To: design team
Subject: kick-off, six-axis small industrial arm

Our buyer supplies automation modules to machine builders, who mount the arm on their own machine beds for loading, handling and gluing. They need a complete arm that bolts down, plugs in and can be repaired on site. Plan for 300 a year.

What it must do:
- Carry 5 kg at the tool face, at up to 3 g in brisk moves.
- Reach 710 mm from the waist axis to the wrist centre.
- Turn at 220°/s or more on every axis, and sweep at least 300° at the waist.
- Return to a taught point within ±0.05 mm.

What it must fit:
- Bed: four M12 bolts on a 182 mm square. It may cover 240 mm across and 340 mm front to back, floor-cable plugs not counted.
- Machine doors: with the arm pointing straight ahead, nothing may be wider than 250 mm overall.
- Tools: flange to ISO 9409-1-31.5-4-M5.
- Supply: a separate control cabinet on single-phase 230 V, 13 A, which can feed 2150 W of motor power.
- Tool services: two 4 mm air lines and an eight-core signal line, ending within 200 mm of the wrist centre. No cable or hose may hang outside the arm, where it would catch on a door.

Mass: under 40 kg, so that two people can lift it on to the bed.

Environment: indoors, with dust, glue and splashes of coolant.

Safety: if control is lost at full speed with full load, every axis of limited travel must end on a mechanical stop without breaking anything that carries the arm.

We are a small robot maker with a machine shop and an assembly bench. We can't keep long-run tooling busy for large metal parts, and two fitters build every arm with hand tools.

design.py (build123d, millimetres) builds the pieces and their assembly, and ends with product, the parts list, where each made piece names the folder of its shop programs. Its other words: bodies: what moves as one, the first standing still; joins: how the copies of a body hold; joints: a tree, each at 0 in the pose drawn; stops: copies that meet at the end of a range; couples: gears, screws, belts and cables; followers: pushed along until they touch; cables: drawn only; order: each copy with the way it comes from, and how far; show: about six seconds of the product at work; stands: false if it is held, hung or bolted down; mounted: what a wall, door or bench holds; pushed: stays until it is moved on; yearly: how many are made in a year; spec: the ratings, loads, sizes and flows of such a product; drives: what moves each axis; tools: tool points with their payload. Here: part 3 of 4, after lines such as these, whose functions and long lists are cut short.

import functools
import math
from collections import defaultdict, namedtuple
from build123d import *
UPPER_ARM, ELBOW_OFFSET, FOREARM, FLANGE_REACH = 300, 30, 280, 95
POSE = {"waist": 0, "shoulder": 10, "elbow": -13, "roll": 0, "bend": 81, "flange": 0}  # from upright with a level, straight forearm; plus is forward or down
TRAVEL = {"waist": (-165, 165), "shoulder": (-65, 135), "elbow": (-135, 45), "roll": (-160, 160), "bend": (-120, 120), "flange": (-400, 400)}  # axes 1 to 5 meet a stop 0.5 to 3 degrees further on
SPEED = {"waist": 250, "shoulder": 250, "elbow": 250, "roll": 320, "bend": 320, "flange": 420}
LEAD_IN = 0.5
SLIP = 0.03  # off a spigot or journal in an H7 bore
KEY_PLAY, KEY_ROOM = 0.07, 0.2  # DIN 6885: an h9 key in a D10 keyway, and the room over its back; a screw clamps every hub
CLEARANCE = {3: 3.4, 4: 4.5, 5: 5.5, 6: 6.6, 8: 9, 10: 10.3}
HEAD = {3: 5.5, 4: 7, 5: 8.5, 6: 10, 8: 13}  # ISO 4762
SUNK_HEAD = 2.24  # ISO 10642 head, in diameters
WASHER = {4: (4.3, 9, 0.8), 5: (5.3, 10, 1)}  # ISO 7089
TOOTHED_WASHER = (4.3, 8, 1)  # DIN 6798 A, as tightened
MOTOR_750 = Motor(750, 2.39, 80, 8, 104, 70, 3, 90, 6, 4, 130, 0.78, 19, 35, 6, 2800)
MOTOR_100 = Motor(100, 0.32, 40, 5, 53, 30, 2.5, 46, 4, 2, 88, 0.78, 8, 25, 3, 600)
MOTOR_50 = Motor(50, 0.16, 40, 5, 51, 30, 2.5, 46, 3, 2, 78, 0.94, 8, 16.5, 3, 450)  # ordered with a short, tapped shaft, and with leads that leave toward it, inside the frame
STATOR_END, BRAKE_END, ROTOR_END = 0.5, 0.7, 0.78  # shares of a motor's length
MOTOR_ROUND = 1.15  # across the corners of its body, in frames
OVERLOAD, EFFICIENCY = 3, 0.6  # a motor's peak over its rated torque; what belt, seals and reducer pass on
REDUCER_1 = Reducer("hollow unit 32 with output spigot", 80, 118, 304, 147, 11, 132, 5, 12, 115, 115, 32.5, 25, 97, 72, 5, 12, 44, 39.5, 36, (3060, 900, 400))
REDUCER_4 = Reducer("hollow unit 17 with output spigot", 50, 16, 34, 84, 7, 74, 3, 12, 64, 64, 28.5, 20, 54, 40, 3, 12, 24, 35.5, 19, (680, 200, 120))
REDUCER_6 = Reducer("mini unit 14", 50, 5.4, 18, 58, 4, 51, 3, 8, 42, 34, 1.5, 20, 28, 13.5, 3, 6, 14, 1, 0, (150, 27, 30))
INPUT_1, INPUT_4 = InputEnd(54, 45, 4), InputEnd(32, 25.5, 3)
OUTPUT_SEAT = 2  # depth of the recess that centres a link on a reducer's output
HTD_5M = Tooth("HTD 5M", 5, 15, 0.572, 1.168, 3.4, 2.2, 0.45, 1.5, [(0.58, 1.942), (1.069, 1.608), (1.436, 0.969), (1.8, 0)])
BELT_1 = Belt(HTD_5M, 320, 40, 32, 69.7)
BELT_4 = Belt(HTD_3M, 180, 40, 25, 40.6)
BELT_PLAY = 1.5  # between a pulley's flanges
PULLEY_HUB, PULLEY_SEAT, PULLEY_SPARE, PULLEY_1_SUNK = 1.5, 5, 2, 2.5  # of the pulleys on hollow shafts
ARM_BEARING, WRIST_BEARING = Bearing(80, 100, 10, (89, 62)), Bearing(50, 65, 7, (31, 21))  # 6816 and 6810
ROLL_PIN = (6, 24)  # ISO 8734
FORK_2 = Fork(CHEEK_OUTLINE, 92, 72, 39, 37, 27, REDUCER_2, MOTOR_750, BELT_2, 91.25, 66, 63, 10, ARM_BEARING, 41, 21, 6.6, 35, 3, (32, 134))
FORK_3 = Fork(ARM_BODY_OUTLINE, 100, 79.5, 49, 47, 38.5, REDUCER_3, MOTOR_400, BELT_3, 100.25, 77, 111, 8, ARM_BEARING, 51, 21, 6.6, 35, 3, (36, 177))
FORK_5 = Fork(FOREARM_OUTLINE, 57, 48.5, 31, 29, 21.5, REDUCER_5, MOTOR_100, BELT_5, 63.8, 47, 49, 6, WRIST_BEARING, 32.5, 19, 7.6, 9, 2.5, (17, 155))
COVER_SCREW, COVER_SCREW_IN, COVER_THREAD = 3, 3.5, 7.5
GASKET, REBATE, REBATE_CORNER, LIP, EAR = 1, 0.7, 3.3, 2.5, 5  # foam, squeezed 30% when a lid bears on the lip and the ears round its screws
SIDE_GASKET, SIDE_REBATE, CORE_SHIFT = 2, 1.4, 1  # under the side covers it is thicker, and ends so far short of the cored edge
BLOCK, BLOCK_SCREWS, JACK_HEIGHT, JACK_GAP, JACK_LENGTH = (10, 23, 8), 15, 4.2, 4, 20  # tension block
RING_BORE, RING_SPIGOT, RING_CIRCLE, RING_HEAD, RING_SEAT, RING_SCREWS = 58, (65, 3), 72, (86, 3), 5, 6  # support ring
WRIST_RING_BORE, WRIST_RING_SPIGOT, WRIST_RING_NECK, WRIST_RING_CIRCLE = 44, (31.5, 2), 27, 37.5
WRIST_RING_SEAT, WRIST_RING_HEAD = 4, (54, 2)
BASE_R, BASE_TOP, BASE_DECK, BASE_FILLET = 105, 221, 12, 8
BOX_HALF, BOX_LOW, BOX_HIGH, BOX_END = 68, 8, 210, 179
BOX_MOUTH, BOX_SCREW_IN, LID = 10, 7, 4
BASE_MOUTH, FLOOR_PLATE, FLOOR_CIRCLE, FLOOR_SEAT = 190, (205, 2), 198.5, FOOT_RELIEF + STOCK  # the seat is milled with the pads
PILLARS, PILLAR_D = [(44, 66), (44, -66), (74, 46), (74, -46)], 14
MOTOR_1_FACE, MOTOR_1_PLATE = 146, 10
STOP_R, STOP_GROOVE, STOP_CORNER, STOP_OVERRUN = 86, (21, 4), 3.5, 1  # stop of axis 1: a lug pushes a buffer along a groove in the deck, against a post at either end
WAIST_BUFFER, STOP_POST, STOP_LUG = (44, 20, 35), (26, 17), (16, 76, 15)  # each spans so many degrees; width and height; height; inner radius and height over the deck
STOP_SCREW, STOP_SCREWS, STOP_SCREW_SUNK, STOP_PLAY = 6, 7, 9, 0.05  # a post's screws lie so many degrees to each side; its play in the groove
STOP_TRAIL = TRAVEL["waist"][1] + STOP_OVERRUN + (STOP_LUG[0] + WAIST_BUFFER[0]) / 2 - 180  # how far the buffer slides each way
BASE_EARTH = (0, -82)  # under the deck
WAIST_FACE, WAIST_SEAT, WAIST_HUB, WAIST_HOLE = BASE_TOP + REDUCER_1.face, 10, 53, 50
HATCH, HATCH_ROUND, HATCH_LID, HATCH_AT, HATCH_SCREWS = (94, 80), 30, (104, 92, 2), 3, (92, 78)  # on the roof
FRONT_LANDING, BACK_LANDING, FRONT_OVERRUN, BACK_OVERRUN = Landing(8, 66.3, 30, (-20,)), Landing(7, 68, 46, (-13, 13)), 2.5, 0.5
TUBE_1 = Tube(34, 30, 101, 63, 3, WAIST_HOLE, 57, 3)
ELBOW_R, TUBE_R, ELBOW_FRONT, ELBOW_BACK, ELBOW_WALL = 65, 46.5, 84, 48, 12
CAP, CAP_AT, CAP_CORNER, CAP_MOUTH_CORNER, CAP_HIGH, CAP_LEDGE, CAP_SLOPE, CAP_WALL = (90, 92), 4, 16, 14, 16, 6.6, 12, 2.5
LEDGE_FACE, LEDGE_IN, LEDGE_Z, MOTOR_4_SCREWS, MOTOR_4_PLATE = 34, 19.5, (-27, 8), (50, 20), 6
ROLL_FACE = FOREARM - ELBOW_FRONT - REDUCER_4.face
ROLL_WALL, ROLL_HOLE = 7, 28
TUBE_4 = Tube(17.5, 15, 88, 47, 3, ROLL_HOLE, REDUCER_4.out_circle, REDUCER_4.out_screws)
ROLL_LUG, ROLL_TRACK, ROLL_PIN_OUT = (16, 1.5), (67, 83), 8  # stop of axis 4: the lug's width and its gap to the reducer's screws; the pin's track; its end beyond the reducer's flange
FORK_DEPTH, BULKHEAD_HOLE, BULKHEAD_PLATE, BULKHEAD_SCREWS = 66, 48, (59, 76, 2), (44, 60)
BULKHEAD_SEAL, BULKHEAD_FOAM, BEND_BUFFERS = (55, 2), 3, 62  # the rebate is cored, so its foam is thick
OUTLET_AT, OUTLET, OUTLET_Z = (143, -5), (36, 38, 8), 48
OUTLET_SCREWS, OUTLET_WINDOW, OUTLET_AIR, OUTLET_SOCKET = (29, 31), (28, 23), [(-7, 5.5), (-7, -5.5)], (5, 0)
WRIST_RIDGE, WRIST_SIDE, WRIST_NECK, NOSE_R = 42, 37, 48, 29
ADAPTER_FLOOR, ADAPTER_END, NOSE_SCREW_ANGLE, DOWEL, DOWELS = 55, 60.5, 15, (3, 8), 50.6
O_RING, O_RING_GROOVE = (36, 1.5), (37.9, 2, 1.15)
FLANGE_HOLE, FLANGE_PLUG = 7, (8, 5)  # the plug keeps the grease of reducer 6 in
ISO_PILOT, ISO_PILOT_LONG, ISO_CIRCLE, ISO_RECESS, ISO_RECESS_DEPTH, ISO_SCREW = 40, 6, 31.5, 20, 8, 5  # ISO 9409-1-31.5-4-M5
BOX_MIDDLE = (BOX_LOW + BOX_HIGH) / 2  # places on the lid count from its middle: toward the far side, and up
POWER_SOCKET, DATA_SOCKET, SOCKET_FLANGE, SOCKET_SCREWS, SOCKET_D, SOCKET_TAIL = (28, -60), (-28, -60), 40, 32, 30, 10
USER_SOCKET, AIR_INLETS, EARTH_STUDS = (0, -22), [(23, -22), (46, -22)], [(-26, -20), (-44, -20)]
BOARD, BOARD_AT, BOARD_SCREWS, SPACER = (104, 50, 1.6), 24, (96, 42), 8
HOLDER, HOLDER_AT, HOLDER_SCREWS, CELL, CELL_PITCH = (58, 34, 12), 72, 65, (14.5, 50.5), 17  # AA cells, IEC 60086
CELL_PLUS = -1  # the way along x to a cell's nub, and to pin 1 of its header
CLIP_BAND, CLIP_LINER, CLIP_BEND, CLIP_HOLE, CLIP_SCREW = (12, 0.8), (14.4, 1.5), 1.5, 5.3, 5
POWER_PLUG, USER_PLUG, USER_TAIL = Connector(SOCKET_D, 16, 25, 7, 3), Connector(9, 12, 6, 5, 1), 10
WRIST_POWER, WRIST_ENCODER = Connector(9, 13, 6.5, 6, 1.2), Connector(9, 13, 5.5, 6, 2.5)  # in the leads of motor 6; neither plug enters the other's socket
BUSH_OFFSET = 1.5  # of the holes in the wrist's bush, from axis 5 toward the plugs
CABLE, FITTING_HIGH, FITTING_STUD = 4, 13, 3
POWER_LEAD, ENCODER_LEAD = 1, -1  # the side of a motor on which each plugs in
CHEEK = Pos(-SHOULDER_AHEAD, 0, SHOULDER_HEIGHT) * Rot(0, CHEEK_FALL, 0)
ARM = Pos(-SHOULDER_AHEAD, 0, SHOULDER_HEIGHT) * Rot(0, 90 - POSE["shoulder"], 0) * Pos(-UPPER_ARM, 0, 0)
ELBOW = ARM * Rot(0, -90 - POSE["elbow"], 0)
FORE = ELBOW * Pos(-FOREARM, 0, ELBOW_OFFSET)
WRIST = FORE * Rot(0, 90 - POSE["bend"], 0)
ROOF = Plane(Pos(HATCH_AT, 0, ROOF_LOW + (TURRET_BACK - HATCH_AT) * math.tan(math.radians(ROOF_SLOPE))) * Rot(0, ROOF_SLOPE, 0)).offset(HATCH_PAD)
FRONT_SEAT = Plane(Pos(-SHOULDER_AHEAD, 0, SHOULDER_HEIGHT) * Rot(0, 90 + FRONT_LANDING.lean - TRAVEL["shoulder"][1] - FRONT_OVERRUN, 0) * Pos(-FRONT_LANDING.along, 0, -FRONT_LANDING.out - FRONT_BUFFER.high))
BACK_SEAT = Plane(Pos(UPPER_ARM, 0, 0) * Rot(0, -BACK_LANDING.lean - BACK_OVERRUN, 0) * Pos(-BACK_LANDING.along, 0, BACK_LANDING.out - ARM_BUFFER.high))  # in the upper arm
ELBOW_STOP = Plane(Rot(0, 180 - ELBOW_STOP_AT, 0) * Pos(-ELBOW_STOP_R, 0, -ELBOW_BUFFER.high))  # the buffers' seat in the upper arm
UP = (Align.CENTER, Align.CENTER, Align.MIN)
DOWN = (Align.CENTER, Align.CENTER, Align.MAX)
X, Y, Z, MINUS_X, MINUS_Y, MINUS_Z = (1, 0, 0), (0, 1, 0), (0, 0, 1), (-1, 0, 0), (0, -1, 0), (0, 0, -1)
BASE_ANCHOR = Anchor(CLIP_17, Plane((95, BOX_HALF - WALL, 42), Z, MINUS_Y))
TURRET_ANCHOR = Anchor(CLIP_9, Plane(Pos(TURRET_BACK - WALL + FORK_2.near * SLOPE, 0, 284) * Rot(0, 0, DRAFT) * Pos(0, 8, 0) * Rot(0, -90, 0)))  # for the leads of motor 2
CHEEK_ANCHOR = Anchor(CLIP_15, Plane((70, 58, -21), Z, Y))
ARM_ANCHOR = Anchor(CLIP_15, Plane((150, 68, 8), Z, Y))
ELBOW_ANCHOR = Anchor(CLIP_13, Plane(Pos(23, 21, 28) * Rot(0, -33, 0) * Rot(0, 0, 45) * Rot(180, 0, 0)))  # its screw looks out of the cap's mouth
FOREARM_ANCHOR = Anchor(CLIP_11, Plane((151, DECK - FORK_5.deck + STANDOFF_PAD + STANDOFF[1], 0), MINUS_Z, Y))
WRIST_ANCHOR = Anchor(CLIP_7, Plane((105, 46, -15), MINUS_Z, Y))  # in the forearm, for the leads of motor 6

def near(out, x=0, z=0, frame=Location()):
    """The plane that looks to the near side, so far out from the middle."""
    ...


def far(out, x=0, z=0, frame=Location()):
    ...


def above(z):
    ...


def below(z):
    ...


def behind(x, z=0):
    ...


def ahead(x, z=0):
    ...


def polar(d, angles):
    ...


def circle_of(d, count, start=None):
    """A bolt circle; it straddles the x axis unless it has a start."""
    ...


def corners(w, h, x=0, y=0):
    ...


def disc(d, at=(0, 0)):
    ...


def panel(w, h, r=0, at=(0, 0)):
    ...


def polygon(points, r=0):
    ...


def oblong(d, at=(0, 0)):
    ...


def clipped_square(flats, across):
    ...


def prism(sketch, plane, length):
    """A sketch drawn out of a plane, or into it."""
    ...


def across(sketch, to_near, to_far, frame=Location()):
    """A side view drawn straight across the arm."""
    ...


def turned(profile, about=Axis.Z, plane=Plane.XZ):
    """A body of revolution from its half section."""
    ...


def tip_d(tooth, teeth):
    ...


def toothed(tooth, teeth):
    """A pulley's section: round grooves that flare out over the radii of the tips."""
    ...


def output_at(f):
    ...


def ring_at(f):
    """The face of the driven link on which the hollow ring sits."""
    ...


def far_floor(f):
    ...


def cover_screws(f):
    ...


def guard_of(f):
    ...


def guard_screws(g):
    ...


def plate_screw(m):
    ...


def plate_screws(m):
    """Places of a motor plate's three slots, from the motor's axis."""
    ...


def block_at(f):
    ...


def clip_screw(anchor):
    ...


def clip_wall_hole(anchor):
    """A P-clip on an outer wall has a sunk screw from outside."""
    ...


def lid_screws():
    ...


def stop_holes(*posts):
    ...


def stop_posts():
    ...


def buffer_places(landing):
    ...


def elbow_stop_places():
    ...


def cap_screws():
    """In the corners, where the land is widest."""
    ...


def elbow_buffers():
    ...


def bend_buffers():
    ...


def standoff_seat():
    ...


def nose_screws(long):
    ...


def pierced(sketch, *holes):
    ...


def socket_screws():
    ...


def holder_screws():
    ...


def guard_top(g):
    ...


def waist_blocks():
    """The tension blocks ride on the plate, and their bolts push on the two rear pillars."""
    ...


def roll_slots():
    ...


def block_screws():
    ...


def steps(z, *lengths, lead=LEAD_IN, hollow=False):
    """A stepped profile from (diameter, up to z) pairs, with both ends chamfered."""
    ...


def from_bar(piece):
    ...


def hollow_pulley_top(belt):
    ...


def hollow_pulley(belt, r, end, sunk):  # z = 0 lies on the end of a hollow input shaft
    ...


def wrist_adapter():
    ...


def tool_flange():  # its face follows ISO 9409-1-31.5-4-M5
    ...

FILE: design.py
def make_waist_pulley():
    return from_bar(hollow_pulley(BELT_1, REDUCER_1, INPUT_1, PULLEY_1_SUNK))


def make_roll_pulley():
    return from_bar(hollow_pulley(BELT_4, REDUCER_4, INPUT_4, 0))


def make_wrist_adapter():
    return from_bar(wrist_adapter())


def make_tool_flange():
    return from_bar(tool_flange())


# ================================================================ Bought units
def rod(d, low, high, at=(0, 0)):
    return prism(disc(d, at), above(low), high - low)


def key_top(shaft, key):
    return shaft / 2 + 0.4 * key


def key_bar(shaft, key, low, high, play=0, room=0):
    top = key_top(shaft, key) + room
    return prism(panel(top, key + play, at=(top / 2, 0)), above(low), high - low)


def key_for(shaft):
    return {8: 3, 14: 5, 19: 6}[shaft]


def motor_screws(m):
    return circle_of(m.circle, m.screws, 45)


def motor_section(m):
    with BuildSketch() as section:
        add(clipped_square(m.frame, MOTOR_ROUND * m.frame))
        with Locations(*circle_of(m.circle, 4)):
            Circle(HEAD[m.screw] / 2 + 0.6, mode=Mode.SUBTRACT)
    return section.sketch


def make_motor_stator(m):  # its face lies at z = 0, the shaft points up
    with BuildPart() as stator:
        add(prism(pierced(clipped_square(m.frame, m.corner), (CLEARANCE[m.screw], motor_screws(m))), Plane.XY, -m.flange))
        add(prism(motor_section(m), above(-m.flange), m.flange - STATOR_END * m.length))
        add(rod(m.pilot - 0.02, 0, m.spigot))
        add(rod(0.55 * m.frame, 3 - STATOR_END * m.length, -m.flange - 3), mode=Mode.SUBTRACT)
        add(rod(m.shaft + 0.2, -m.length, m.spigot), mode=Mode.SUBTRACT)
    return stator.part


def make_motor_brake(m):
    with BuildPart() as brake:
        add(prism(pierced(motor_section(m), (m.shaft + 0.2, [(0, 0)])), above(-STATOR_END * m.length), (STATOR_END - BRAKE_END) * m.length))
    return brake.part


def motor_socket(m, which):
    """Where the power lead or the encoder lead plugs in."""
    return Vector(m.frame / 2, which * 0.15 * m.frame, -m.sockets * m.length)


def plug_size(m):
    return Vector(0.16 * m.frame, 0.22 * m.frame, 0.1 * m.length)


def plug_tongue(m, which):
    """The keyed end of a plug, with the barb of its latch; the plug's outer face lies at x = 0. The power plug's is wider and the encoder plug's higher, so neither enters the other's socket."""
    (long, wide, high), (w, h) = plug_size(m), {POWER_LEAD: (0.38, 0.3), ENCODER_LEAD: (0.24, 0.4)}[which]
    w, h, deep = w * wide, h * high, 0.07 * m.frame
    with BuildPart() as tongue:
        add(prism(polygon([(-w, -h), (w, -h), (w, h / 2), (w - h / 2, h), (-w, h)]), ahead(-long), deep))
        add(across(polygon([(-long - deep, -h), (1 - long - deep, -h - 0.3), (1 - long - deep, -h)]), w / 2, w / 2))
    return tongue.part


def make_motor_plug(m, which):
    with BuildPart() as body:
        Box(*plug_size(m), align=(Align.MAX, Align.CENTER, Align.CENTER))
        fillet(body.edges().filter_by(Axis.X), 1)
        add(plug_tongue(m, which))
    return body.part

def make_motor_encoder(m):  # its cap carries the two keyed sockets
    with BuildPart() as encoder:
        add(rod(0.85 * m.frame, -m.length, -BRAKE_END * m.length))
        chamfer(encoder.edges().sort_by(Axis.Z)[0], 1.5)
        with Locations((m.frame / 4, 0, 0)):
            Box(m.frame, m.frame, 3 * m.length, align=(Align.MIN, Align.CENTER, Align.CENTER), mode=Mode.SUBTRACT)
        long, wide, high = plug_size(m)
        with Locations(*[motor_socket(m, which) - Vector(long, 0, 0) for which in (POWER_LEAD, ENCODER_LEAD)]):
            Box(m.frame / 4 + 1 - long, wide, high, align=(Align.MAX, Align.CENTER, Align.CENTER))
        add([Pos(motor_socket(m, which)) * plug_tongue(m, which) for which in (POWER_LEAD, ENCODER_LEAD)], mode=Mode.SUBTRACT)
        add(rod(m.shaft + 0.2, -ROTOR_END * m.length - 1, 0), mode=Mode.SUBTRACT)
    return encoder.part


def make_motor_rotor(m):
    with BuildPart() as rotor:
        add(rod(m.shaft, -ROTOR_END * m.length, m.reach))
        chamfer(rotor.edges().sort_by(Axis.Z)[-1], LEAD_IN)
        add(rod(0.55 * m.frame - 1, 3.2 - STATOR_END * m.length, -m.flange - 3.2))
        add(key_bar(m.shaft, m.key, m.spigot + 3, m.reach - 1))
        if m is MOTOR_50:
            add(rod(3, m.reach - 7, m.reach), mode=Mode.SUBTRACT)
    return rotor.part


def reducer_screws(r):
    return nose_screws(True) + nose_screws(False) if r is REDUCER_6 else circle_of(r.circle, r.screws)


def output_foot(r):
    return 13.5 if r is REDUCER_6 else 2.3


def output_thread(r):
    return (1.5 if r.bore or r is REDUCER_6 else 2) * r.out_screw


def cam(r):
    """The wave generator: its diameter, and from where to where it lies."""
    return (30, 2, 8) if r is REDUCER_6 else (0.75 * r.tail, 4 - r.depth, -1)


def make_reducer_housing(r):  # circular spline, outer race and input cover
    d, low, high = cam(r)
    with BuildPart() as housing:
        add([rod(r.tail - 0.02, -r.depth, 0), rod(r.body - 0.02, 0, r.face - (2 if r is REDUCER_6 else OUTPUT_SEAT + 1))])
        chamfer([housing.edges().sort_by(Axis.Z)[k] for k in (0, -1)], LEAD_IN)
        add(prism(pierced(disc(r.d), (CLEARANCE[r.screw], reducer_screws(r))), Plane.XY, r.flange))
        if r is REDUCER_4:  # ordered with an oblong hole, whose flanks back the stop pin; the pilot alone centres the unit
            add(prism(oblong(ROLL_PIN[0] + SLIP, (-r.circle / 2, 0)), Plane.XY, r.flange), mode=Mode.SUBTRACT)
        add([rod(r.out + 0.9, output_foot(r) - 0.3, r.face), rod(d + 0.6, low - 0.3, high + 0.3), rod(r.shaft + 0.4, -r.depth, r.face)], mode=Mode.SUBTRACT)
    return housing.part


def make_reducer_output(r):  # flexspline and inner race
    with BuildPart() as output:
        add(rod(r.out - 0.02, output_foot(r), r.face))
        chamfer(output.edges().filter_by(GeomType.CIRCLE), LEAD_IN)
        with Locations(*[(x, y, r.face) for x, y in circle_of(r.out_circle, r.out_screws)]):
            Hole(r.out_screw / 2, output_thread(r))
        add(rod(r.shaft + 0.9, 0, r.face) if r.bore else rod(6.5, 0, r.face) if r is REDUCER_6 else rod(r.shaft + 0.4, 0, r.face / 2 + 0.5), mode=Mode.SUBTRACT)
    return output.part


def make_reducer_input(r, end=None):  # shaft and wave generator
    with BuildPart() as shaft:
        add(rod(*cam(r)))
        if end:
            add([rod(r.shaft, -r.reach, r.face + 1), rod(end.d, -r.reach, -r.depth - 0.4)])
            add([rod(r.bore, -r.reach, r.face + 1), *[rod(end.screw, -r.reach, 4.5 - r.reach, at) for at in circle_of(end.circle, 6, 0)]], mode=Mode.SUBTRACT)
        elif r is REDUCER_6:
            m, seat = MOTOR_50, ADAPTER_FLOOR + MOTOR_50.reach - ADAPTER_END
            add(rod(r.shaft, -r.reach, seat + 2))
            add([rod(m.shaft + 0.02, -r.reach, seat), key_bar(m.shaft, m.key, -r.reach, seat, KEY_PLAY, KEY_ROOM), rod(CLEARANCE[3], 0, r.face)], mode=Mode.SUBTRACT)
        else:
            add([rod(r.shaft, -r.reach, r.face / 2), key_bar(r.shaft, key_for(r.shaft), 1 - r.reach, -r.depth - 2)])
    return shaft.part


def pulley_length(tooth):
    return tooth.width + BELT_PLAY + 2 * tooth.flange


def set_screw_for(tooth):
    return (4, 8) if tooth is HTD_5M else (3, 4)


def make_timing_pulley(tooth, teeth, bore, flanged):  # keyed, with a set screw over the key; the belt runs at z = 0
    tip, half = tip_d(tooth, teeth), pulley_length(tooth) / 2
    face = half - tooth.flange * flanged
    with BuildPart() as pulley:
        add(prism(toothed(tooth, teeth), above(-face), 2 * face))
        if flanged:
            add([rod(round(tip + 4.5), -half, -face), rod(round(tip + 4.5), face, half)])
        add([rod(bore + 0.02, -half, half), key_bar(bore, key_for(bore), -half, half, KEY_PLAY, KEY_ROOM), prism(disc(set_screw_for(tooth)[0]), behind(0), tip)], mode=Mode.SUBTRACT)
    return pulley.part


def belt_geometry(belt):
    r1, r2 = (n * belt.tooth.pitch / (2 * math.pi) for n in (belt.driven, belt.driver))
    lean = math.asin((r1 - r2) / belt.centres)
    return r1, r2, lean, belt.centres * math.cos(lean)


def belt_point(belt, s, h):
    """The point so far along the loop, clockwise from the top of the driven pulley, and so far outside the pitch line."""
    r1, r2, a, run = belt_geometry(belt)
    wrap = r2 * (math.pi - 2 * a)
    if s < run:
        return (r1 + h) * math.sin(a) + s * math.cos(a), (r1 + h) * math.cos(a) - s * math.sin(a)
    if s < run + wrap:
        turn = math.pi / 2 - a - (s - run) / r2
        return belt.centres + (r2 + h) * math.cos(turn), (r2 + h) * math.sin(turn)
    s -= run + wrap
    if s < run:
        return belt.centres + (r2 + h) * math.sin(a) - s * math.cos(a), -(r2 + h) * math.cos(a) - s * math.sin(a)
    turn = a - math.pi / 2 - (s - run) / r1
    return (r1 + h) * math.cos(turn), (r1 + h) * math.sin(turn)


def pulley_turns(belt):
    """How the driven and the driving pulley stand for their grooves to take the belt's teeth."""
    r1, r2, a, run = belt_geometry(belt)
    half = belt.tooth.pitch / 2
    return Rot(0, 0, math.degrees(math.pi / 2 - a + half / r1) % (360 / belt.driven)), Rot(0, 0, math.degrees(math.pi / 2 - a + (run - half) / r2) % (360 / belt.driver))


def make_belt(belt):
    t, (r1, r2, a, _) = belt.tooth, belt_geometry(belt)
    tooth = [(-u, depth) for u, depth in t.outline[::-1]] + t.outline
    top1, top2 = ((r1 + t.back) * math.sin(a), (r1 + t.back) * math.cos(a)), (belt.centres + (r2 + t.back) * math.sin(a), (r2 + t.back) * math.cos(a))
    with BuildLine() as back:
        Line(top1, top2)
        ThreePointArc(top2, (belt.centres + r2 + t.back, 0), (top2[0], -top2[1]))
        Line((top2[0], -top2[1]), (top1[0], -top1[1]))
        ThreePointArc((top1[0], -top1[1]), (-r1 - t.back, 0), top1)
    inside = Wire.make_polygon([belt_point(belt, (k + 0.5) * t.pitch + u, -t.land - depth) for k in range(belt.length // t.pitch) for u, depth in tooth])
    return prism(Face(back.wire(), [inside]), above(-t.width / 2), t.width)


def make_bearing_ring(b, outer):
    middle, half = (b.bore + b.d) / 2, (b.d - b.bore) * 0.15
    low, high = (middle + half, b.d) if outer else (b.bore, middle - half)
    with BuildPart() as ring:
        with BuildSketch(Plane.XZ) as section:
            with Locations(((low + high) / 4, b.width / 2)):
                Rectangle((high - low) / 2, b.width)
            chamfer(section.vertices(), 0.3)
            with Locations((middle / 2, b.width / 2)):
                Circle((b.d - b.bore) * 0.13, mode=Mode.SUBTRACT)
        revolve(axis=Axis.Z)
    return ring.part


def make_bearing_balls(b):
    middle, ball = (b.bore + b.d) / 2, (b.d - b.bore) / 4
    with BuildPart() as balls:
        add(prism(pierced(disc(middle + 0.35 * ball), (middle - 0.35 * ball, [(0, 0)])), above(b.width / 2 - 0.2 * ball), 0.8 * ball))
        with Locations((0, 0, b.width / 2)):
            with PolarLocations(middle / 2, 24):
                Sphere(ball / 2)
    return balls.part


def make_o_ring():
    with BuildPart() as ring:
        Torus(sum(O_RING) / 2, O_RING[1] / 2)
    return ring.part


def make_buffer(b):  # z = 0 bears on its seat
    with BuildPart() as buffer:
        Cylinder(b.d / 2, b.high, align=UP)
        fillet(buffer.edges().sort_by(Axis.Z)[-1], b.edge)
        Cylinder(b.screw / 2, b.stud, align=DOWN)
    return buffer.part


def bush_holes():
    """To either side of axis 5, as far apart as the plugs of motor 6."""
    return [(motor_socket(MOTOR_50, which).Y, -BUSH_OFFSET) for which in (POWER_LEAD, ENCODER_LEAD)]


def make_cable_bush():  # slit to each hole, so that it goes round the leads; the ring's neck squeezes it on to them
    d, long = WRIST_RING_NECK + 0.6, WRIST_RING_SEAT + WRIST_RING_SPIGOT[1]
    with BuildPart() as bush:
        add(prism(pierced(disc(d), (CABLE, bush_holes())), Plane.XY, long))
        with Locations(*[(x, y, 0) for x, y in bush_holes()]):
            Box(0.2, d, long, align=(Align.CENTER, Align.MAX, Align.MIN), mode=Mode.SUBTRACT)
    return bush.part


def clip_middle(clip):
    """How far the bundle's middle lies over a P-clip's seat."""
    return clip.d / 2 + CLIP_LINER[1] + CLIP_BAND[1]


def clip_legs():
    """Height of a P-clip's two legs under its screw."""
    return 2 * CLIP_BAND[1] + 0.2


def make_clip_band(c):  # its lower leg lies on z = 0; the bundle runs along y
    wide, t = CLIP_BAND
    r, bend, middle, upper = clip_middle(c) - t / 2, CLIP_BEND + t / 2, clip_middle(c), clip_legs() - t / 2
    fall = math.degrees(math.asin((middle - upper - bend) / (r + bend)))
    x = (r + bend) * math.cos(math.radians(fall))
    with BuildPart() as band:
        with BuildLine(Plane.XZ) as path:
            Line((c.end, t / 2), (0, t / 2))
            CenterArc((0, middle), r, -90, -270 - fall)
            CenterArc((x, upper + bend), bend, 180 - fall, 90 + fall)
            Line((x, upper), (c.end, upper))
        with BuildSketch(Plane((c.end, 0, t / 2), (0, 1, 0), (-1, 0, 0))):
            Rectangle(wide, t)
        sweep(path=path.line)
        with Locations((c.screw_at, 0)):
            Cylinder(CLIP_HOLE / 2, 2 * clip_legs(), mode=Mode.SUBTRACT)
        fillet(band.edges().filter_by(Axis.Z).group_by(Axis.X)[-1], 0.4 * wide)
    return band.part


def make_clip_liner(c):  # a channel that grips the band's edges
    (wide, t), (over, rubber) = CLIP_BAND, CLIP_LINER
    with BuildPart() as liner:
        with BuildSketch(Plane.YZ) as channel:
            with Locations((0, rubber / 2)):
                Rectangle(over, 2 * t + rubber)
            with Locations((0, t / 2)):
                Rectangle(wide + 0.1, t + 0.1, mode=Mode.SUBTRACT)
            with Locations((0, -0.5)):
                Rectangle(wide - 4, 1.2, mode=Mode.SUBTRACT)
        extrude(amount=c.run)
        revolve(channel.sketch, axis=Axis((0, 0, clip_middle(c)), (0, 1, 0)), revolution_arc=c.arc)
        split(bisect_by=Plane.XY)
    return liner.part


def make_sealing_plug():
    return turned([(0, 0), *[(d / 2, z) for d, z in steps(0, FLANGE_PLUG, lead=0.8)], (0, FLANGE_PLUG[1])])


def plug_nose(c):
    """What a round plug puts into its socket, below z = 0: the nose, its key, and the barb of its latch."""
    r = c.nose / 2
    with BuildPart() as nose:
        add([rod(c.nose, -c.deep, 0), prism(panel(1.2, c.key, at=(r, 0)), Plane.XY, -c.deep)])
        add(across(polygon([(0.2 - r, -c.deep), (-r - 0.3, 1.5 - c.deep), (0.2 - r, 1.5 - c.deep)]), 0.8, 0.8))
    return nose.part


def make_lead_plug(c):
    with BuildPart() as body:
        Cylinder(c.d / 2, c.long, align=UP)
        chamfer(body.edges().sort_by(Axis.Z)[-1], 1)
        add(plug_nose(c))
    return body.part


def make_lead_socket(c):
    with BuildPart() as body:
        Cylinder(c.d / 2, c.long, align=DOWN)
        chamfer(body.edges().sort_by(Axis.Z)[0], 1)
        add(plug_nose(c), mode=Mode.SUBTRACT)
    return body.part


def make_floor_socket(pins, inner=None):  # square flange, keyed, for a floor cable; a feed-through takes a plug on its inner side too
    with BuildPart() as socket:
        add(prism(pierced(panel(SOCKET_FLANGE, SOCKET_FLANGE, 4), (CLEARANCE[3], corners(SOCKET_SCREWS, SOCKET_SCREWS))), Plane.XY, 3))
        add([rod(SOCKET_D + 2, 3, 16), rod(SOCKET_D, -SOCKET_TAIL, 0)])
        add(rod(SOCKET_D - 2, 6, 16), mode=Mode.SUBTRACT)
        add(prism(panel(3, 3, at=(0, SOCKET_D / 2 - 1)), above(6), 10))
        add([rod(1.5, 6, 13, at) for at in circle_of(21, pins // 2) + circle_of(14, pins // 3) + circle_of(6.5, pins // 6)])
        if inner:
            add(below(-SOCKET_TAIL).location * plug_nose(inner), mode=Mode.SUBTRACT)
    return socket.part


def hexagon(flats, low, high):
    with BuildSketch() as shape:
        RegularPolygon(flats / 2, 6, major_radius=False)
    return prism(shape.sketch, above(low), high - low)


def make_user_socket():
    with BuildPart() as socket:
        add([hexagon(12, 0, 3), rod(8, 3, 9), rod(10, -USER_TAIL, 0)])
        add([rod(6.4, 4, 9), below(-USER_TAIL).location * plug_nose(USER_PLUG)], mode=Mode.SUBTRACT)
    return socket.part


def make_air_fitting():  # tightened by a key through its bore
    with BuildPart() as fitting:
        add([rod(8, 0, FITTING_HIGH - 2), rod(6, 0, FITTING_HIGH), rod(7.6, FITTING_HIGH - 1, FITTING_HIGH), rod(5, -FITTING_STUD, 0)])
        add([rod(4, 1, FITTING_HIGH), hexagon(2.5, -FITTING_STUD, 1)], mode=Mode.SUBTRACT)
    return fitting.part


def make_air_inlet():
    with BuildPart() as union:
        add([hexagon(13, 0, 4), rod(9.5, 4, 14), rod(10, -14, 0)])
        add([rod(4, 2, 14), rod(4, -14, -2), rod(2.5, -2, 2)], mode=Mode.SUBTRACT)
    return union.part


def make_standoff(m, flats, long, stud):
    with BuildPart() as standoff:
        add([hexagon(flats, 0, long), rod(m, -stud, 0)])
        add(rod(m, long - 2 * m, long), mode=Mode.SUBTRACT)
    return standoff.part


def make_washer(bore, d, thick):
    return prism(pierced(disc(d), (bore, [(0, 0)])), Plane.XY, thick)


def make_toothed_washer():
    bore, d, thick = TOOTHED_WASHER
    with BuildPart() as washer:
        add(make_washer(bore, d, thick))
        with PolarLocations(d / 2, 11):
            Box(2, 0.5, thick, align=UP, mode=Mode.SUBTRACT)
    return washer.part


def make_earth_lug():
    with BuildPart() as lug:
        add(prism(pierced(panel(10, 20, 4.9, (0, -5)), (4.3, [(0, 0)])), Plane.XY, 1))
        add(prism(panel(5, 8, at=(0, -13)), Plane.XY, 5))
    return lug.part


def cell_places():
    """From the flat end toward the positive nub."""
    return [Plane((-CELL_PLUS * CELL[1] / 2, s * CELL_PITCH / 2, CELL[0] / 2 + 1.5), (0, 1, 0), (CELL_PLUS, 0, 0)) for s in (1, -1)]


def make_cell_holder():
    with BuildPart() as holder:
        Box(*HOLDER, align=UP)
        add(prism(pierced(panel(HOLDER_SCREWS + 7, 9, 3), (CLEARANCE[3], [(x, 0) for x, _ in holder_screws()])), Plane.XY, 2))
        add([prism(disc(CELL[0] + 0.1), plane, CELL[1]) for plane in cell_places()], mode=Mode.SUBTRACT)
        add([prism(panel(CELL[1], CELL[0] - 1, at=(0, s * CELL_PITCH / 2)), above(HOLDER[2] - 3), 3) for s in (1, -1)], mode=Mode.SUBTRACT)
    return holder.part


def make_cell():
    with BuildPart() as cell:
        Cylinder(CELL[0] / 2, CELL[1] - 1.2, align=UP)
        chamfer(cell.edges().filter_by(GeomType.CIRCLE), 0.4)
        Cylinder(2.55, CELL[1], align=UP)
    return cell.part


def make_dowel(size, over=0):
    return turned([(0, 0), *[(d / 2, z) for d, z in steps(0, (size[0] + over, size[1]), lead=size[0] / 10)], (0, size[1])])


def make_nut(m, flats, high):
    with BuildPart() as nut:
        add(hexagon(flats, 0, high))
        Hole(m / 2, high)
    return nut.part


def make_screw(standard, m, length):  # z = 0 bears on the work
    shank, socket = [(0, -length), (0.38 * m, -length), (m / 2, 0.12 * m - length)], {3: 2.5, 4: 3, 5: 4, 6: 5, 8: 6}[m]
    head, top = {
        "ISO4762": ([(m / 2, 0), (HEAD[m] / 2, 0), (HEAD[m] / 2, 0.9 * m), (0.45 * HEAD[m], m)], m),
        "ISO7380": ([(m / 2, 0), (0.95 * m, 0), (0.95 * m, 0.08 * m), (0.85 * m, 0.25 * m), (0.5 * m, 0.55 * m)], 0.55 * m),
        "ISO10642": ([(m / 2, m / 2 * (1 - SUNK_HEAD)), (SUNK_HEAD * m / 2, 0)], 0),
    }.get(standard, ([(m / 2, 0)], 0))
    with BuildPart() as screw:
        add(turned([*shank, *head, (0, top)]))
        if standard == "ISO4017":
            add(hexagon(HEAD[m], 0, 0.7 * m))
        else:
            add(hexagon({"ISO4762": socket, "ISO4026": m / 2}.get(standard, socket - 0.5), top - 0.45 * m, top), mode=Mode.SUBTRACT)
    return screw.part


# ================================================================ Fitting: every copy, the body that carries it, and the order of work
PLACES, BODY_OF, SCREWS, JOINS, JOINTS, COUPLES, DRIVES, MOTOR_AT = defaultdict(list), {}, {}, [], [], [], [], {}
WORLD, FLIP = Location(), Rot(180, 0, 0)


def at(place):
    return place.location if isinstance(place, Plane) else place


def spot(place, *point):
    return [round(v, 3) for v in (at(place) * Pos(*point)).position]


def way(place, *direction):
    return [round(v, 6) for v in (at(place) * Pos(*(direction or (0, 0, 1)))).position - at(place).position]


def fit(piece, body, place, points=((0, 0),)):
    """Copies of a piece at points of a plane; gives their names."""
    names = []
    for x, y in points:
        PLACES[piece].append(at(place) * Pos(x, y))
        names.append(f"{piece}-{len(PLACES[piece])}")
        BODY_OF[names[-1]] = body
    return names


def put(names, place=None, travel=150):
    """A step of the order: the copies come along the z axis of a place."""
    return {"put": names} if place is None else {"put": names, "from": way(place), "travel": travel}


def screw(m, length, body, place, points=((0, 0),), standard="ISO4762", travel=150):  # all but those of covers and lids go in with thread locker
    name = {"ISO4762": "Screw", "ISO7380": "Button screw", "ISO10642": "Sunk screw", "ISO4026": "Set screw", "ISO4017": "Tension bolt"}[standard] + f" M{m}x{length}"
    SCREWS[name] = standard, m, length
    return put(fit(name, body, place, points), place, travel)


def slot_screws(m, length, body, place, points, travel=150):
    """Each has a washer, which bridges the slot."""
    return [put(fit(f"Washer M{m}", body, place, points), place, travel), screw(m, length, body, at(place) * Pos(0, 0, WASHER[m][2]), points, travel=travel)]


def buffers(kind, body, seat, points=((0, 0),), travel=30):
    return put(fit(f"{kind} buffer", body, seat, points), seat, travel)


def pins(piece, body, into, place, points=((0, 0),), travel=60):
    names = fit(piece, body, place, points)
    JOINS.extend([name, f"{into}-1", "press"] for name in names)
    return put(names, place, travel)


def earth_lug(place, length, travel):
    """One wire to a screw; the toothed washer bites into bare metal and locks it."""
    lug = place * Pos(0, 0, TOOTHED_WASHER[2])
    return [put(fit("Toothed washer", "base", place), place, travel), put(fit("Earth lug", "base", lug), place, travel), screw(4, length, "base", lug * Pos(0, 0, 1), travel=travel)]


def aside(name, steps_aside, place, travel=250):
    return [{"group": name, "steps": steps_aside}, put([f"@{name}"], place, travel)]


def hinge(name, on, moves, place, **more):
    JOINTS.append({"name": name, "type": "hinge", "on": on, "moves": moves, "at": spot(place, 0, 0, 0), "axis": way(place), **more})


def axis(name, on, moves, place, r, belt, stator, rotor, cam_copy, output):
    """A driven axis, with its reducer's input following it. It is rated by its motor or its reducer, whichever is the weaker."""
    gives = MOTOR_AT[name][0].torque * (belt.driven / belt.driver if belt else 1) * r.ratio * EFFICIENCY
    hinge(name, on, moves, place, range=[end - POSE[name] for end in TRAVEL[name]])
    hinge(f"{name} input", on, f"{name} input", place)
    COUPLES.append({"follows": f"{name} input", "drive": name, "ratio": -r.ratio, "between": [cam_copy, output], "unit": True})
    DRIVES.append({"joint": name, "by": [stator, rotor], "rated": round(min(r.rated, gives), 1), "peak": round(min(r.peak, OVERLOAD * gives), 1), "speed": SPEED[name], "brake": True})


def fit_motor(name, m, body, turning, place, spin, turn):
    MOTOR_AT[name] = m, place * Rot(0, 0, spin)
    fixed = [fit(f"Motor {m.watts} W {part}", body, MOTOR_AT[name][1])[0] for part in ("stator", "brake", "encoder")]
    return fixed + fit(f"Motor {m.watts} W rotor", turning, place * turn)


def fit_plugs(name, body, encoder):
    m, place = MOTOR_AT[name]
    plugs = [fit(f"Motor {m.watts} W {piece}", body, place * Pos(motor_socket(m, which)))[0] for piece, which in (("plug", POWER_LEAD), ("encoder plug", ENCODER_LEAD))]
    JOINS.extend([copy, encoder, "snap"] for copy in plugs)  # the latch is a sprung tab that a thumb frees
    return put(plugs, place * Rot(0, 90, 0), 30)


def fit_reducer(number, on, moves, name, place, output, turned_input):
    return [*fit(f"Reducer {number} housing", on, place), *fit(f"Reducer {number} output", moves, output), *fit(f"Reducer {number} input", f"{name} input", turned_input)]


def fit_pulley(kind, belt, teeth, bore, body, place):
    """The motor's pulley is flanged, and guides the belt; the reducer's is plain, so that the belt slides on and off."""
    m, length = set_screw_for(belt.tooth)
    pulley = fit(f"{kind} pulley {belt.tooth.name} {teeth} bore {bore}", body, place)
    return pulley, [put(pulley, place, 60), screw(m, length, body, place * behind(key_top(bore, key_for(bore)) + length).location, standard="ISO4026", travel=25)]


def belt_motor(name, m, belt, body, run, face, spin, driven):
    """A motor on its plate, with its pulley; run is the belt's plane, and face how far the motor's face lies under it."""
    place, turn = run * Pos(belt.centres, 0, -face), pulley_turns(belt)[1]
    motor = fit_motor(name, m, body, f"{name} motor", place, spin, turn)
    pulley, pulley_steps = fit_pulley("Flanged", belt, belt.driver, m.shaft, f"{name} motor", run * Pos(belt.centres, 0, 0) * turn)
    back = MOTOR_AT[name][1] * Pos(0, 0, -m.flange) * FLIP
    bench = [put(motor), fit_plugs(name, body, motor[2]), put(fit(f"{name.capitalize()} motor plate", body, place), place, 60),
             screw(m.screw, {6: 16, 5: 14, 4: 10}[m.screw], body, back, [(x, -y) for x, y in motor_screws(m)]), *pulley_steps]
    loop = fit(f"Belt {belt.tooth.name} {belt.length}", body, run)
    hinge(f"{name} motor", body, f"{name} motor", place)
    COUPLES.append({"follows": f"{name} motor", "drive": f"{name} input", "between": [pulley[0], driven], "belt": loop[0]})
    return motor, place, bench, {"put": loop, "in_place": "wound"}  # endless: looped over the motor's pulley and slid on to the other while the plate is slack


def hollow_reducer(number, name, r, end, belt, sunk, on, moves, seat):
    """A hollow reducer with its pulley, ready to go in; seat looks out of the output, with x toward the motor."""
    turn = pulley_turns(belt)[0]
    unit = fit_reducer(number, on, moves, name, seat, seat, seat * turn)
    place = seat * turn * Pos(0, 0, -r.reach) * FLIP
    pulley = fit(f"{name.capitalize()} pulley", f"{name} input", place)
    bench = [put(unit), put(pulley, place, 40), screw(end.screw, {4: 20, 3: 16}[end.screw], f"{name} input", place * Pos(0, 0, hollow_pulley_top(belt) - sunk), circle_of(end.circle, 6, 0), travel=40)]
    fitting = [*aside(f"reducer {number}", bench, seat, 150), screw(r.screw, {5: 20, 3: 14}[r.screw], on, seat * Pos(0, 0, r.flange), reducer_screws(r))]
    return unit, pulley[0], seat * Pos(0, 0, PULLEY_SPARE / 2 + belt.tooth.width / 2 - hollow_pulley_top(belt) - r.reach), fitting


def fit_bearing(f, on, moves, frame):
    name, place = "Arm bearing" if f.bearing is ARM_BEARING else "Wrist bearing", far(f.bearing_at, frame=frame)
    return put([*fit(f"{name} outer ring", on, place), *fit(f"{name} balls", on, place), *fit(f"{name} inner ring", moves, place)], place, 80)


def fit_guard(title, f, body, frame, length):
    g, floor = guard_of(f), far(far_floor(f), frame=frame)
    return [put(fit(f"{title} guard", body, floor), floor, 80), screw(3, length, body, floor.offset(guard_top(g)), guard_screws(g), "ISO7380")]


def fit_tensioner(name, body, block):
    """A block with its bolt, which pushes along x."""
    jack, behind_block = (block * at(ahead(x, JACK_HEIGHT)) for x in (BLOCK[0] / 2 + JACK_GAP - JACK_LENGTH, -BLOCK[0] / 2))
    bench = [put(fit("Tension block", body, block)), put(fit("Lock nut", body, behind_block), behind_block, 10), screw(4, JACK_LENGTH, body, jack, standard="ISO4017", travel=25)]
    return [*aside(f"tensioner {name}", bench, block, 80), screw(3, 14, body, block * Pos(0, 0, BLOCK[2]), block_screws())]


def fork_joint(number, name, f, on, moves, frame, link, spin, flange_screw, output_screw):
    """Joins a link to its fork, and fits its drive. frame is the fork's; link is the driven link's, on the same axis. Gives the steps for the joint, and those for the motor."""
    r, m, outward, far_side = f.reducer, f.motor, at(near(0, frame=frame)), at(far(0, frame=frame))
    seat, run, turn = output_at(f) + r.face, outward * Pos(0, 0, f.belt_at), pulley_turns(f.belt)[0]
    unit = fit_reducer(number, on, moves, name, far(-seat, frame=frame), far(-seat, frame=link), outward * turn * Pos(0, 0, seat) * FLIP)
    pulley, pulley_steps = fit_pulley("Plain", f.belt, f.belt.driven, r.shaft, f"{name} input", run * turn)
    ring = at(far(ring_at(f), frame=link))
    joint = [*aside(f"reducer {number}", [put(unit), *pulley_steps], outward, 150),
             screw(r.screw, flange_screw, on, near(seat, frame=frame), reducer_screws(r)),
             screw(r.out_screw, output_screw, moves, far(-f.inside, frame=link), circle_of(r.out_circle, r.out_screws), "ISO4762" if f.bearing is ARM_BEARING else "ISO10642"),
             fit_bearing(f, on, moves, frame)]
    if f.bearing is ARM_BEARING:
        joint += [put(fit("Support ring", moves, ring), ring, 80), screw(4, 25, moves, ring * Pos(0, 0, RING_SEAT + f.bearing.width + RING_HEAD[1]), circle_of(RING_CIRCLE, RING_SCREWS), "ISO10642"),
                  *fit_guard("Cable", f, on, frame, 10)]
    else:
        joint += [put(fit("Wrist ring", moves, ring), ring, 80), screw(3, 10, moves, ring * Pos(0, 0, WRIST_RING_SEAT), circle_of(WRIST_RING_CIRCLE, 4))]
    motor, place, bench, belt = belt_motor(name, m, f.belt, on, run, f.belt_at - f.deck, spin, pulley[0])
    block = outward * Pos(block_at(f), 0, f.deck)
    drive = [*aside(f"motor {number}", bench, outward), belt, *slot_screws(plate_screw(m), {10: 20, 8: 16, 6: 14}[f.plate], on, place * Pos(0, 0, f.plate), plate_screws(m)),
             *fit_tensioner(number, on, block)]
    axis(name, on, moves, outward, r, f.belt, motor[0], motor[3], unit[2], unit[1])
    return joint + drive


def fit_covers(title, f, body, frame):
    """The same moulding closes both sides, so that no loose metal lies over the harness."""
    work = []
    for side in (near(f.near, frame=frame), far(f.far, frame=frame)):
        work += [put(fit(f"{title} gasket", body, side.offset(-SIDE_REBATE)), side, 60), put(fit(f"{title} cover", body, side), side, 60),
                 screw(COVER_SCREW, 8, body, side.offset(f.cover_wall), cover_screws(f), travel=60)]
    return work


def put_along(names, place, *moves):
    """A step of the order with several straight moves, outward and in the frame of a place."""
    return {"put": names, "path": [way(place, *move) for move in moves]}


def fit_clip(anchor, body, frame, *moves, on_wall=False):
    """A P-clip, a size under its bundle; the washer is slid in under the loop."""
    seat, legs = frame * at(anchor.seat), frame * at(clip_screw(anchor).offset(clip_legs()))
    parts, top = [fit(f"Clip {anchor.clip.d} {part}", body, seat)[0] for part in ("band", "liner")], legs * Pos(0, 0, WASHER[CLIP_SCREW][2])
    work = [put_along(parts, frame, *moves), put_along(fit(f"Washer M{CLIP_SCREW}", body, legs), frame, anchor.seat.x_dir, *moves)]
    if on_wall:
        return work + [screw(CLIP_SCREW, 16, body, frame * at(clip_wall_hole(anchor).plane), standard="ISO10642", travel=30), put_along(fit("Clip nut", body, top * Rot(0, 0, 30)), frame, *moves)]
    return work + [screw(CLIP_SCREW, 10, body, top)]


def fit_wrist_connector(title, c):
    """It hangs in its lead, between two clips."""
    place = WRIST_BREAKS[title]
    socket, end = (fit(f"Wrist {title} {half}", "forearm", place) for half in ("socket", "plug"))
    JOINS.append([end[0], socket[0], "snap"])
    return aside(f"wrist {title} connector", [put(socket), put(end, place, 10)], place, 60)


def fit_harness():
    """It is held on both sides of every joint, so that no plug or fitting takes its twist."""
    deck, neck = FORE * at(standoff_seat()), far(ring_at(FORK_5) - WRIST_RING_SPIGOT[1], frame=WRIST)
    bush = fit("Cable bush", "wrist", neck)
    JOINS.append([bush[0], "Wrist ring-1", "press"])
    return [*fit_clip(BASE_ANCHOR, "base", WORLD, (0, -11, 0), (BOX_END, -10, 0), on_wall=True), *fit_clip(TURRET_ANCHOR, "shoulder", WORLD, TURRET_ANCHOR.seat.z_dir * 35, (0, 0, 120), on_wall=True),
            *fit_clip(CHEEK_ANCHOR, "shoulder", CHEEK, (0, 60, 0)), *fit_clip(ARM_ANCHOR, "upper arm", ARM, (0, 60, 0)), *fit_clip(ELBOW_ANCHOR, "elbow", ELBOW, (60, 0, 0)),
            put(fit("Clip standoff", "forearm", deck), deck, 100), *fit_clip(FOREARM_ANCHOR, "forearm", FORE, (0, 5, 0), (-8, 0, 0), (0, 80, 0)),
            put(bush, neck, 40), *fit_guard("Wrist", FORK_5, "forearm", FORE, 8), *fit_clip(WRIST_ANCHOR, "forearm", FORE, (0, 60, 0)),
            *fit_wrist_connector("power", WRIST_POWER), *fit_wrist_connector("encoder", WRIST_ENCODER)]


def fit_stop():
    floor = Pos(0, 0, BASE_TOP - STOP_GROOVE[1])
    posts = [fit("Stop post", "base", floor * Rot(0, 0, angle))[0] for angle in stop_posts()]
    hinge("waist buffer", "base", "waist buffer", floor, range=[-STOP_TRAIL, STOP_TRAIL], lifts_off=True)
    return [put(posts, floor, 50), screw(STOP_SCREW, 16, "base", floor * Pos(0, 0, STOP_POST[1] - STOP_SCREW_SUNK), stop_holes(*stop_posts()), travel=50), buffers("Waist", "waist buffer", floor)]


DECK_LUG = Pos(*BASE_EARTH, BASE_TOP - BASE_DECK) * FLIP


def fit_waist():
    r, seat, foot, plate = REDUCER_1, Pos(0, 0, BASE_TOP), at(below(MOTOR_1_FACE)), above(MOTOR_1_FACE + MOTOR_1_PLATE)
    unit, pulley, run, reducer = hollow_reducer(1, "waist", r, INPUT_1, BELT_1, PULLEY_1_SUNK, "base", "shoulder", seat)
    motor, _, bench, belt = belt_motor("waist", MOTOR_750, BELT_1, "base", run, run.position.Z - MOTOR_1_FACE, 0, pulley)
    axis("waist", "base", "shoulder", seat, r, BELT_1, motor[0], motor[3], unit[2], unit[1])
    hub = above(WAIST_FACE + WAIST_SEAT)
    bench += [put(fit("Motor pillar", "base", plate, PILLARS), plate, 60), *slot_screws(5, 20, "base", foot, PILLARS)]
    for side, (x, y) in zip(("1 far", "1 near"), waist_blocks()):
        bench += fit_tensioner(side, "base", at(plate) * Pos(BELT_1.centres + x, y) * Rot(0, 0, 180))
    return [put(fit("Base", "base", WORLD)), {"group": "motor 1", "steps": bench}, {"put": ["@motor 1"], "path": [[0, 0, -1], [-35, 0, 0], [0, 0, -230]]}, screw(5, 20, "base", seat, PILLARS),
            *earth_lug(DECK_LUG, 10, 230), *reducer, belt, *fit_stop(),
            put(fit("Shoulder", "shoulder", WORLD), seat, 60), screw(r.out_screw, 16, "shoulder", hub, circle_of(r.out_circle, r.out_screws), travel=250),
            put(fit("Waist cable tube", "shoulder", hub), hub, 350), screw(3, 10, "shoulder", hub.offset(TUBE_1.thick), [(x, -y) for x, y in circle_of(TUBE_1.circle, TUBE_1.screws)], travel=250)]


def fit_upper_arm():
    bench = [put(fit("Upper arm", "upper arm", ARM)), buffers("Arm", "upper arm", ARM * at(BACK_SEAT), buffer_places(BACK_LANDING))]
    return [buffers("Front", "shoulder", FRONT_SEAT, buffer_places(FRONT_LANDING)), *aside("upper arm with buffers", bench, ARM * Rot(0, -90, 0), 150)]


def fit_elbow():
    """The housing goes into the fork from the front, with its stop bar passing under the hubs."""
    return [buffers("Elbow", "upper arm", ARM * at(ELBOW_STOP), elbow_stop_places(), 12), put(fit("Elbow housing", "elbow", ELBOW), ARM * FLIP)]

def fit_roll():
    r, seat = REDUCER_4, ELBOW * Plane((-ELBOW_FRONT, 0, ELBOW_OFFSET), (0, 0, -1), (-1, 0, 0)).location
    unit, pulley, run, reducer = hollow_reducer(4, "roll", r, INPUT_4, BELT_4, 0, "elbow", "forearm", seat)
    face = ELBOW_FRONT - LEDGE_FACE + MOTOR_4_PLATE - (run.position - seat.position).length
    motor, place, bench, belt = belt_motor("roll", MOTOR_100, BELT_4, "elbow", run, face, 90, pulley)
    axis("roll", "elbow", "forearm", seat, r, BELT_4, motor[0], motor[3], unit[2], unit[1])
    hub = FORE * at(ahead(ROLL_FACE - ROLL_WALL))
    bush = fit("Roll bush", "forearm", hub * Pos(0, 0, -TUBE_4.length) * FLIP)
    JOINS.append([bush[0], "Roll cable tube-1", "press"])
    return [*reducer, pins("Roll stop pin", "elbow", "Elbow housing", seat * Pos(-r.circle / 2, 0, r.flange + ROLL_PIN_OUT - ROLL_PIN[1])),
            *aside("motor 4", bench, seat * FLIP), belt, *slot_screws(4, 14, "elbow", place * FLIP, roll_slots()),  # this small belt is tensioned by a spring balance on the motor
            put(fit("Forearm", "forearm", FORE), seat, 60), put(fit("Roll cable tube", "forearm", hub), hub, 320),
            screw(r.out_screw, 14, "forearm", hub * Pos(0, 0, TUBE_4.thick), circle_of(r.out_circle, r.out_screws), travel=250), put_along(bush, ELBOW, (10, 0, 0), (0, -6, -3), (100, 0, 0))]


def fit_bulkhead():
    wall = FORE * at(ahead(FORK_DEPTH))
    top = wall * Pos(0, 0, BULKHEAD_PLATE[2])
    return [put(fit("Bulkhead gasket", "forearm", wall * Pos(0, 0, -BULKHEAD_SEAL[1])), wall), put(fit("Bulkhead plate", "forearm", wall), wall),
            screw(3, 8, "forearm", top, corners(*BULKHEAD_SCREWS), "ISO7380"), buffers("Wrist", "forearm", top, bend_buffers(), 150)]


def fit_nose():
    r, m, out = REDUCER_6, MOTOR_50, WRIST * FLIP
    face, seat = out * Pos(0, 0, ADAPTER_FLOOR), out * Pos(0, 0, ADAPTER_END)
    motor = fit_motor("flange", m, "wrist", "flange input", face, -90, Rot(0, 0, 0))
    unit = fit_reducer(6, "wrist", "flange", "flange", seat, seat, seat)
    axis("flange", "wrist", "flange", seat, r, None, motor[0], motor[3], unit[2], unit[1])
    dowels = fit("Dowel", "wrist", out * Pos(0, 0, WRIST_NECK - DOWEL[1] / 2), circle_of(DOWELS, 2, 0))
    stopper = fit("Sealing plug", "flange", out * Pos(0, 0, FLANGE_REACH - ISO_RECESS_DEPTH - FLANGE_PLUG[1] - 0.5))
    JOINS.append([stopper[0], "Tool flange-1", "press"])
    bench = [put(motor), fit_plugs("flange", "wrist", motor[2]), put(fit("Wrist adapter", "wrist", WRIST), out, 50),
             screw(m.screw, 10, "wrist", MOTOR_AT["flange"][1] * Pos(0, 0, -m.flange) * FLIP, [(x, -y) for x, y in motor_screws(m)], "ISO7380"),
             put(fit("O-ring", "wrist", seat * Pos(0, 0, O_RING[1] / 2 - O_RING_GROOVE[2])), out, 30), put(unit, out, 40),
             screw(3, 8, "flange input", face * Pos(0, 0, m.reach + 2), travel=30), screw(r.screw, 10, "wrist", seat * Pos(0, 0, r.flange), nose_screws(False), travel=40)]
    return [put(dowels, out, 30), *aside("axis 6 unit", bench, out, 120), screw(r.screw, 25, "wrist", seat * Pos(0, 0, r.flange), nose_screws(True), travel=60),
            put(fit("Tool flange", "flange", WRIST), out, 30), put(stopper, out, 30), screw(r.out_screw, 10, "flange", out * Pos(0, 0, FLANGE_REACH - ISO_RECESS_DEPTH), circle_of(r.out_circle, r.out_screws), travel=30)]


OUTLET_SEAT = FORE * Pos(*OUTLET_AT, OUTLET_Z)
LID_IN, LID_OUT = at(ahead(BOX_END, BOX_MIDDLE)), at(behind(BOX_END + LID, BOX_MIDDLE))
BOARD_SEAT = LID_IN * Pos(0, BOARD_AT, SPACER)
LID_LUGS = [LID_IN * Pos(-x, y) for x, y in EARTH_STUDS]
POWER_BREAK, LID_BREAK, OUTLET_BREAK = LID_OUT * Pos(*POWER_SOCKET, -SOCKET_TAIL) * FLIP, LID_OUT * Pos(*USER_SOCKET, -USER_TAIL) * FLIP, OUTLET_SEAT * Pos(*OUTLET_SOCKET, OUTLET[2] - USER_TAIL) * FLIP
WRIST_BREAKS = {"power": FORE * at(Plane((129, 27, -4), z_dir=(-0.2, 1, -0.1))), "encoder": FORE * at(Plane((128, 25, -15), z_dir=(-0.1, 0.9, -0.2)))}


def fit_plug(title, body, place, socket):
    """An end of the harness, on the inner side of a feed-through."""
    end = fit(f"{title} plug", body, place)
    JOINS.append([end[0], socket, "snap"])
    return put(end, place, 15)


def fit_outlet():
    top, under = OUTLET_SEAT * Pos(0, 0, OUTLET[2]), OUTLET_SEAT * FLIP
    bench = [put(fit("Outlet block", "forearm", OUTLET_SEAT)), put(fit("Air fitting", "forearm", top, OUTLET_AIR), top, 20),
             put(fit("Air fitting", "forearm", under, OUTLET_AIR), under, 20), put(fit("User socket", "forearm", top, [OUTLET_SOCKET]), top, 30), fit_plug("User", "forearm", OUTLET_BREAK, "User socket-1")]
    return [put(fit("Outlet gasket", "forearm", OUTLET_SEAT * Pos(0, 0, -REBATE)), top, 30), *aside("outlet", bench, top, 50), screw(3, 14, "forearm", top, corners(*OUTLET_SCREWS), travel=40)]


def fit_rear_lid():
    holder = LID_IN * Pos(0, HOLDER_AT)
    cells = [fit("Cell", "base", holder * plane.location)[0] for plane in cell_places()]
    JOINS.extend([cell, "Cell holder-1", "snap"] for cell in cells)
    bench = [put(fit("Connector plate", "base", LID_OUT * Pos(0, 0, -LID))),
             put(fit("Power socket", "base", LID_OUT, [POWER_SOCKET]) + fit("Data socket", "base", LID_OUT, [DATA_SOCKET]), LID_OUT, 40), screw(3, 6, "base", LID_OUT * Pos(0, 0, 3), socket_screws(), travel=30),
             put(fit("User socket", "base", LID_OUT, [USER_SOCKET]) + fit("Air inlet", "base", LID_OUT, AIR_INLETS), LID_OUT, 40),
             put(fit("Panel nut", "base", LID_IN, [(-x, y) for x, y in (USER_SOCKET, *AIR_INLETS)]), LID_IN, 30),
             *[step for lug in LID_LUGS for step in earth_lug(lug, 6, 30)],
             put(fit("Board spacer", "base", LID_IN, corners(*BOARD_SCREWS, 0, BOARD_AT)), LID_IN, 30), put(fit("Encoder board", "base", BOARD_SEAT), LID_IN, 30),
             screw(3, 6, "base", BOARD_SEAT * Pos(0, 0, BOARD[2]), corners(*BOARD_SCREWS), travel=30),
             put(fit("Cell holder", "base", holder), LID_IN, 30), screw(3, 6, "base", LID_IN * Pos(0, 0, 2), holder_screws(), travel=30), put(cells, LID_IN, 30),
             put(fit("Connector gasket", "base", LID_IN * Pos(0, 0, -REBATE)), LID_IN, 60), fit_plug("Power", "base", POWER_BREAK, "Power socket-1"), fit_plug("User", "base", LID_BREAK, "User socket-2")]
    return [*aside("rear lid", bench, LID_OUT, 60), screw(4, 10, "base", LID_OUT, lid_screws(), travel=40)]


def fit_lids():
    floor, cap, from_above = below(FLOOR_SEAT), ELBOW * at(behind(ELBOW_BACK, CAP_AT)), [(CAP_HIGH, 0, 0), (0, 0, CAP[1])]
    return [put(fit("Floor plate", "base", floor), floor, 30), screw(3, 6, "base", floor.offset(FLOOR_PLATE[1]), circle_of(FLOOR_CIRCLE, 4, 0), "ISO7380", 30),
            put(fit("Turret gasket", "shoulder", ROOF.offset(-REBATE)), ROOF, 30), put(fit("Turret lid", "shoulder", ROOF), ROOF, 30), screw(3, 8, "shoulder", ROOF.offset(HATCH_LID[2]), corners(*HATCH_SCREWS), "ISO7380", 30),
            put_along(fit("Cap gasket", "elbow", cap * Pos(0, 0, -REBATE)), ELBOW, *from_above), put_along(fit("Elbow cap", "elbow", cap), ELBOW, *from_above),
            screw(COVER_SCREW, 8, "elbow", cap * Pos(0, 0, CAP_WALL), cap_screws(), "ISO7380", 80), buffers("Elbow", "elbow", cap, elbow_buffers())]


ORDER = [
    *fit_waist(),
    *fit_upper_arm(), *fork_joint(2, "shoulder", FORK_2, "shoulder", "upper arm", CHEEK, ARM * Pos(UPPER_ARM, 0, 0), -90, 25, 16),
    *fit_elbow(), *fork_joint(3, "elbow", FORK_3, "upper arm", "elbow", ARM, ELBOW, -90, 20, 14),
    *fit_roll(), *fit_bulkhead(),
    put(fit("Wrist body", "wrist", WRIST), FORE * Rot(0, -90, 0), 100), *fork_joint(5, "bend", FORK_5, "forearm", "wrist", FORE, WRIST, 90, 14, 12),
    *fit_nose(), *fit_outlet(), *fit_harness(), *fit_rear_lid(), *fit_lids(),
    *fit_covers("Shoulder", FORK_2, "shoulder", CHEEK), *fit_covers("Elbow", FORK_3, "upper arm", ARM), *fit_covers("Forearm", FORK_5, "forearm", FORE),
]


# ================================================================ Harness
def via(body, frame, point, heading):
    return [body, spot(frame, *point), way(frame, *Vector(heading).normalized())]


def route(body, *points):
    """Points with their headings, in the frame of a link."""
    return [via(body, FRAMES[body], point, heading) for point, heading in points]


def held(body, frame, anchor, sense, aside=0):
    """Straight through a P-clip."""
    return [via(body, frame * at(anchor.seat), (aside, end * sense * CLIP_BAND[0] / 2, clip_middle(anchor.clip)), (0, sense, 0)) for end in (-1, 1)]


def eased(first, second):
    """The points between two on one link, so that the lead runs in a pair of arcs."""
    a, u, b, w = (Vector(v) for v in (*first[1:], *second[1:]))
    chord, both = b - a, u + w
    reach = chord.dot(chord) / (chord.dot(both) + math.hypot(chord.dot(both), (u - w).length * chord.length))
    if first[0] != second[0] or 4 * reach < 1.03 * chord.length:
        return []
    middle = via(first[0], WORLD, (a + b + (u - w) * reach) / 2, chord - both * reach)
    return [*eased(first, middle), middle, *eased(middle, second)]


def cable(d, finish, *points):
    return {"d": d, "finish": finish, "through": [points[0], *(point for a, b in zip(points, points[1:]) for point in (*eased(a, b), b))]}


def lead_d(lead):
    return THICK_LEADS.get(lead, CABLE)


def lay(bundle):
    """Where each lead lies in a round bundle: a ring of them about a core."""
    shares = [lead_d(lead) / (bundle.d - lead_d(lead)) for lead in bundle.ring]
    ring = [polar(bundle.d - lead_d(lead), [360 * (sum(shares[:k]) + (shares[k] - shares[0]) / 2) / sum(shares)])[0] for k, lead in enumerate(bundle.ring)]
    count = len(bundle.core)
    return dict(zip(bundle.ring + bundle.core, ring + circle_of(CABLE / math.sin(math.pi / count) if count > 1 else 0, count)))


def laid(bundles):
    """The points of every lead along the trunk; the section is carried round each bend without twist."""
    leads, side, last = defaultdict(list), Vector(Z), Vector(MINUS_X)
    for bundle in bundles:
        for body, point, heading in bundle.route:
            both = last + Vector(heading)
            side, last = side - both * (2 * side.dot(both) / both.dot(both)), Vector(heading)
            for lead, place in lay(bundle).items():
                leads[lead].append(via(body, at(Plane(point, side, heading)) * Rot(0, 0, bundle.turn), place, Z))
    return leads


FRAMES = {"base": WORLD, "shoulder": WORLD, "upper arm": ARM, "elbow": ELBOW, "forearm": FORE, "wrist": WRIST}
THICK_LEADS = {"waist power": 6, "shoulder power": 6, "elbow power": 5}
Bundle = namedtuple("Bundle", "d ring core turn route")  # a stretch of the trunk; the first two leads of its ring leave at its end
ONWARD = ["air 2", "air 1", "bend power", "flange power", "flange encoder"]
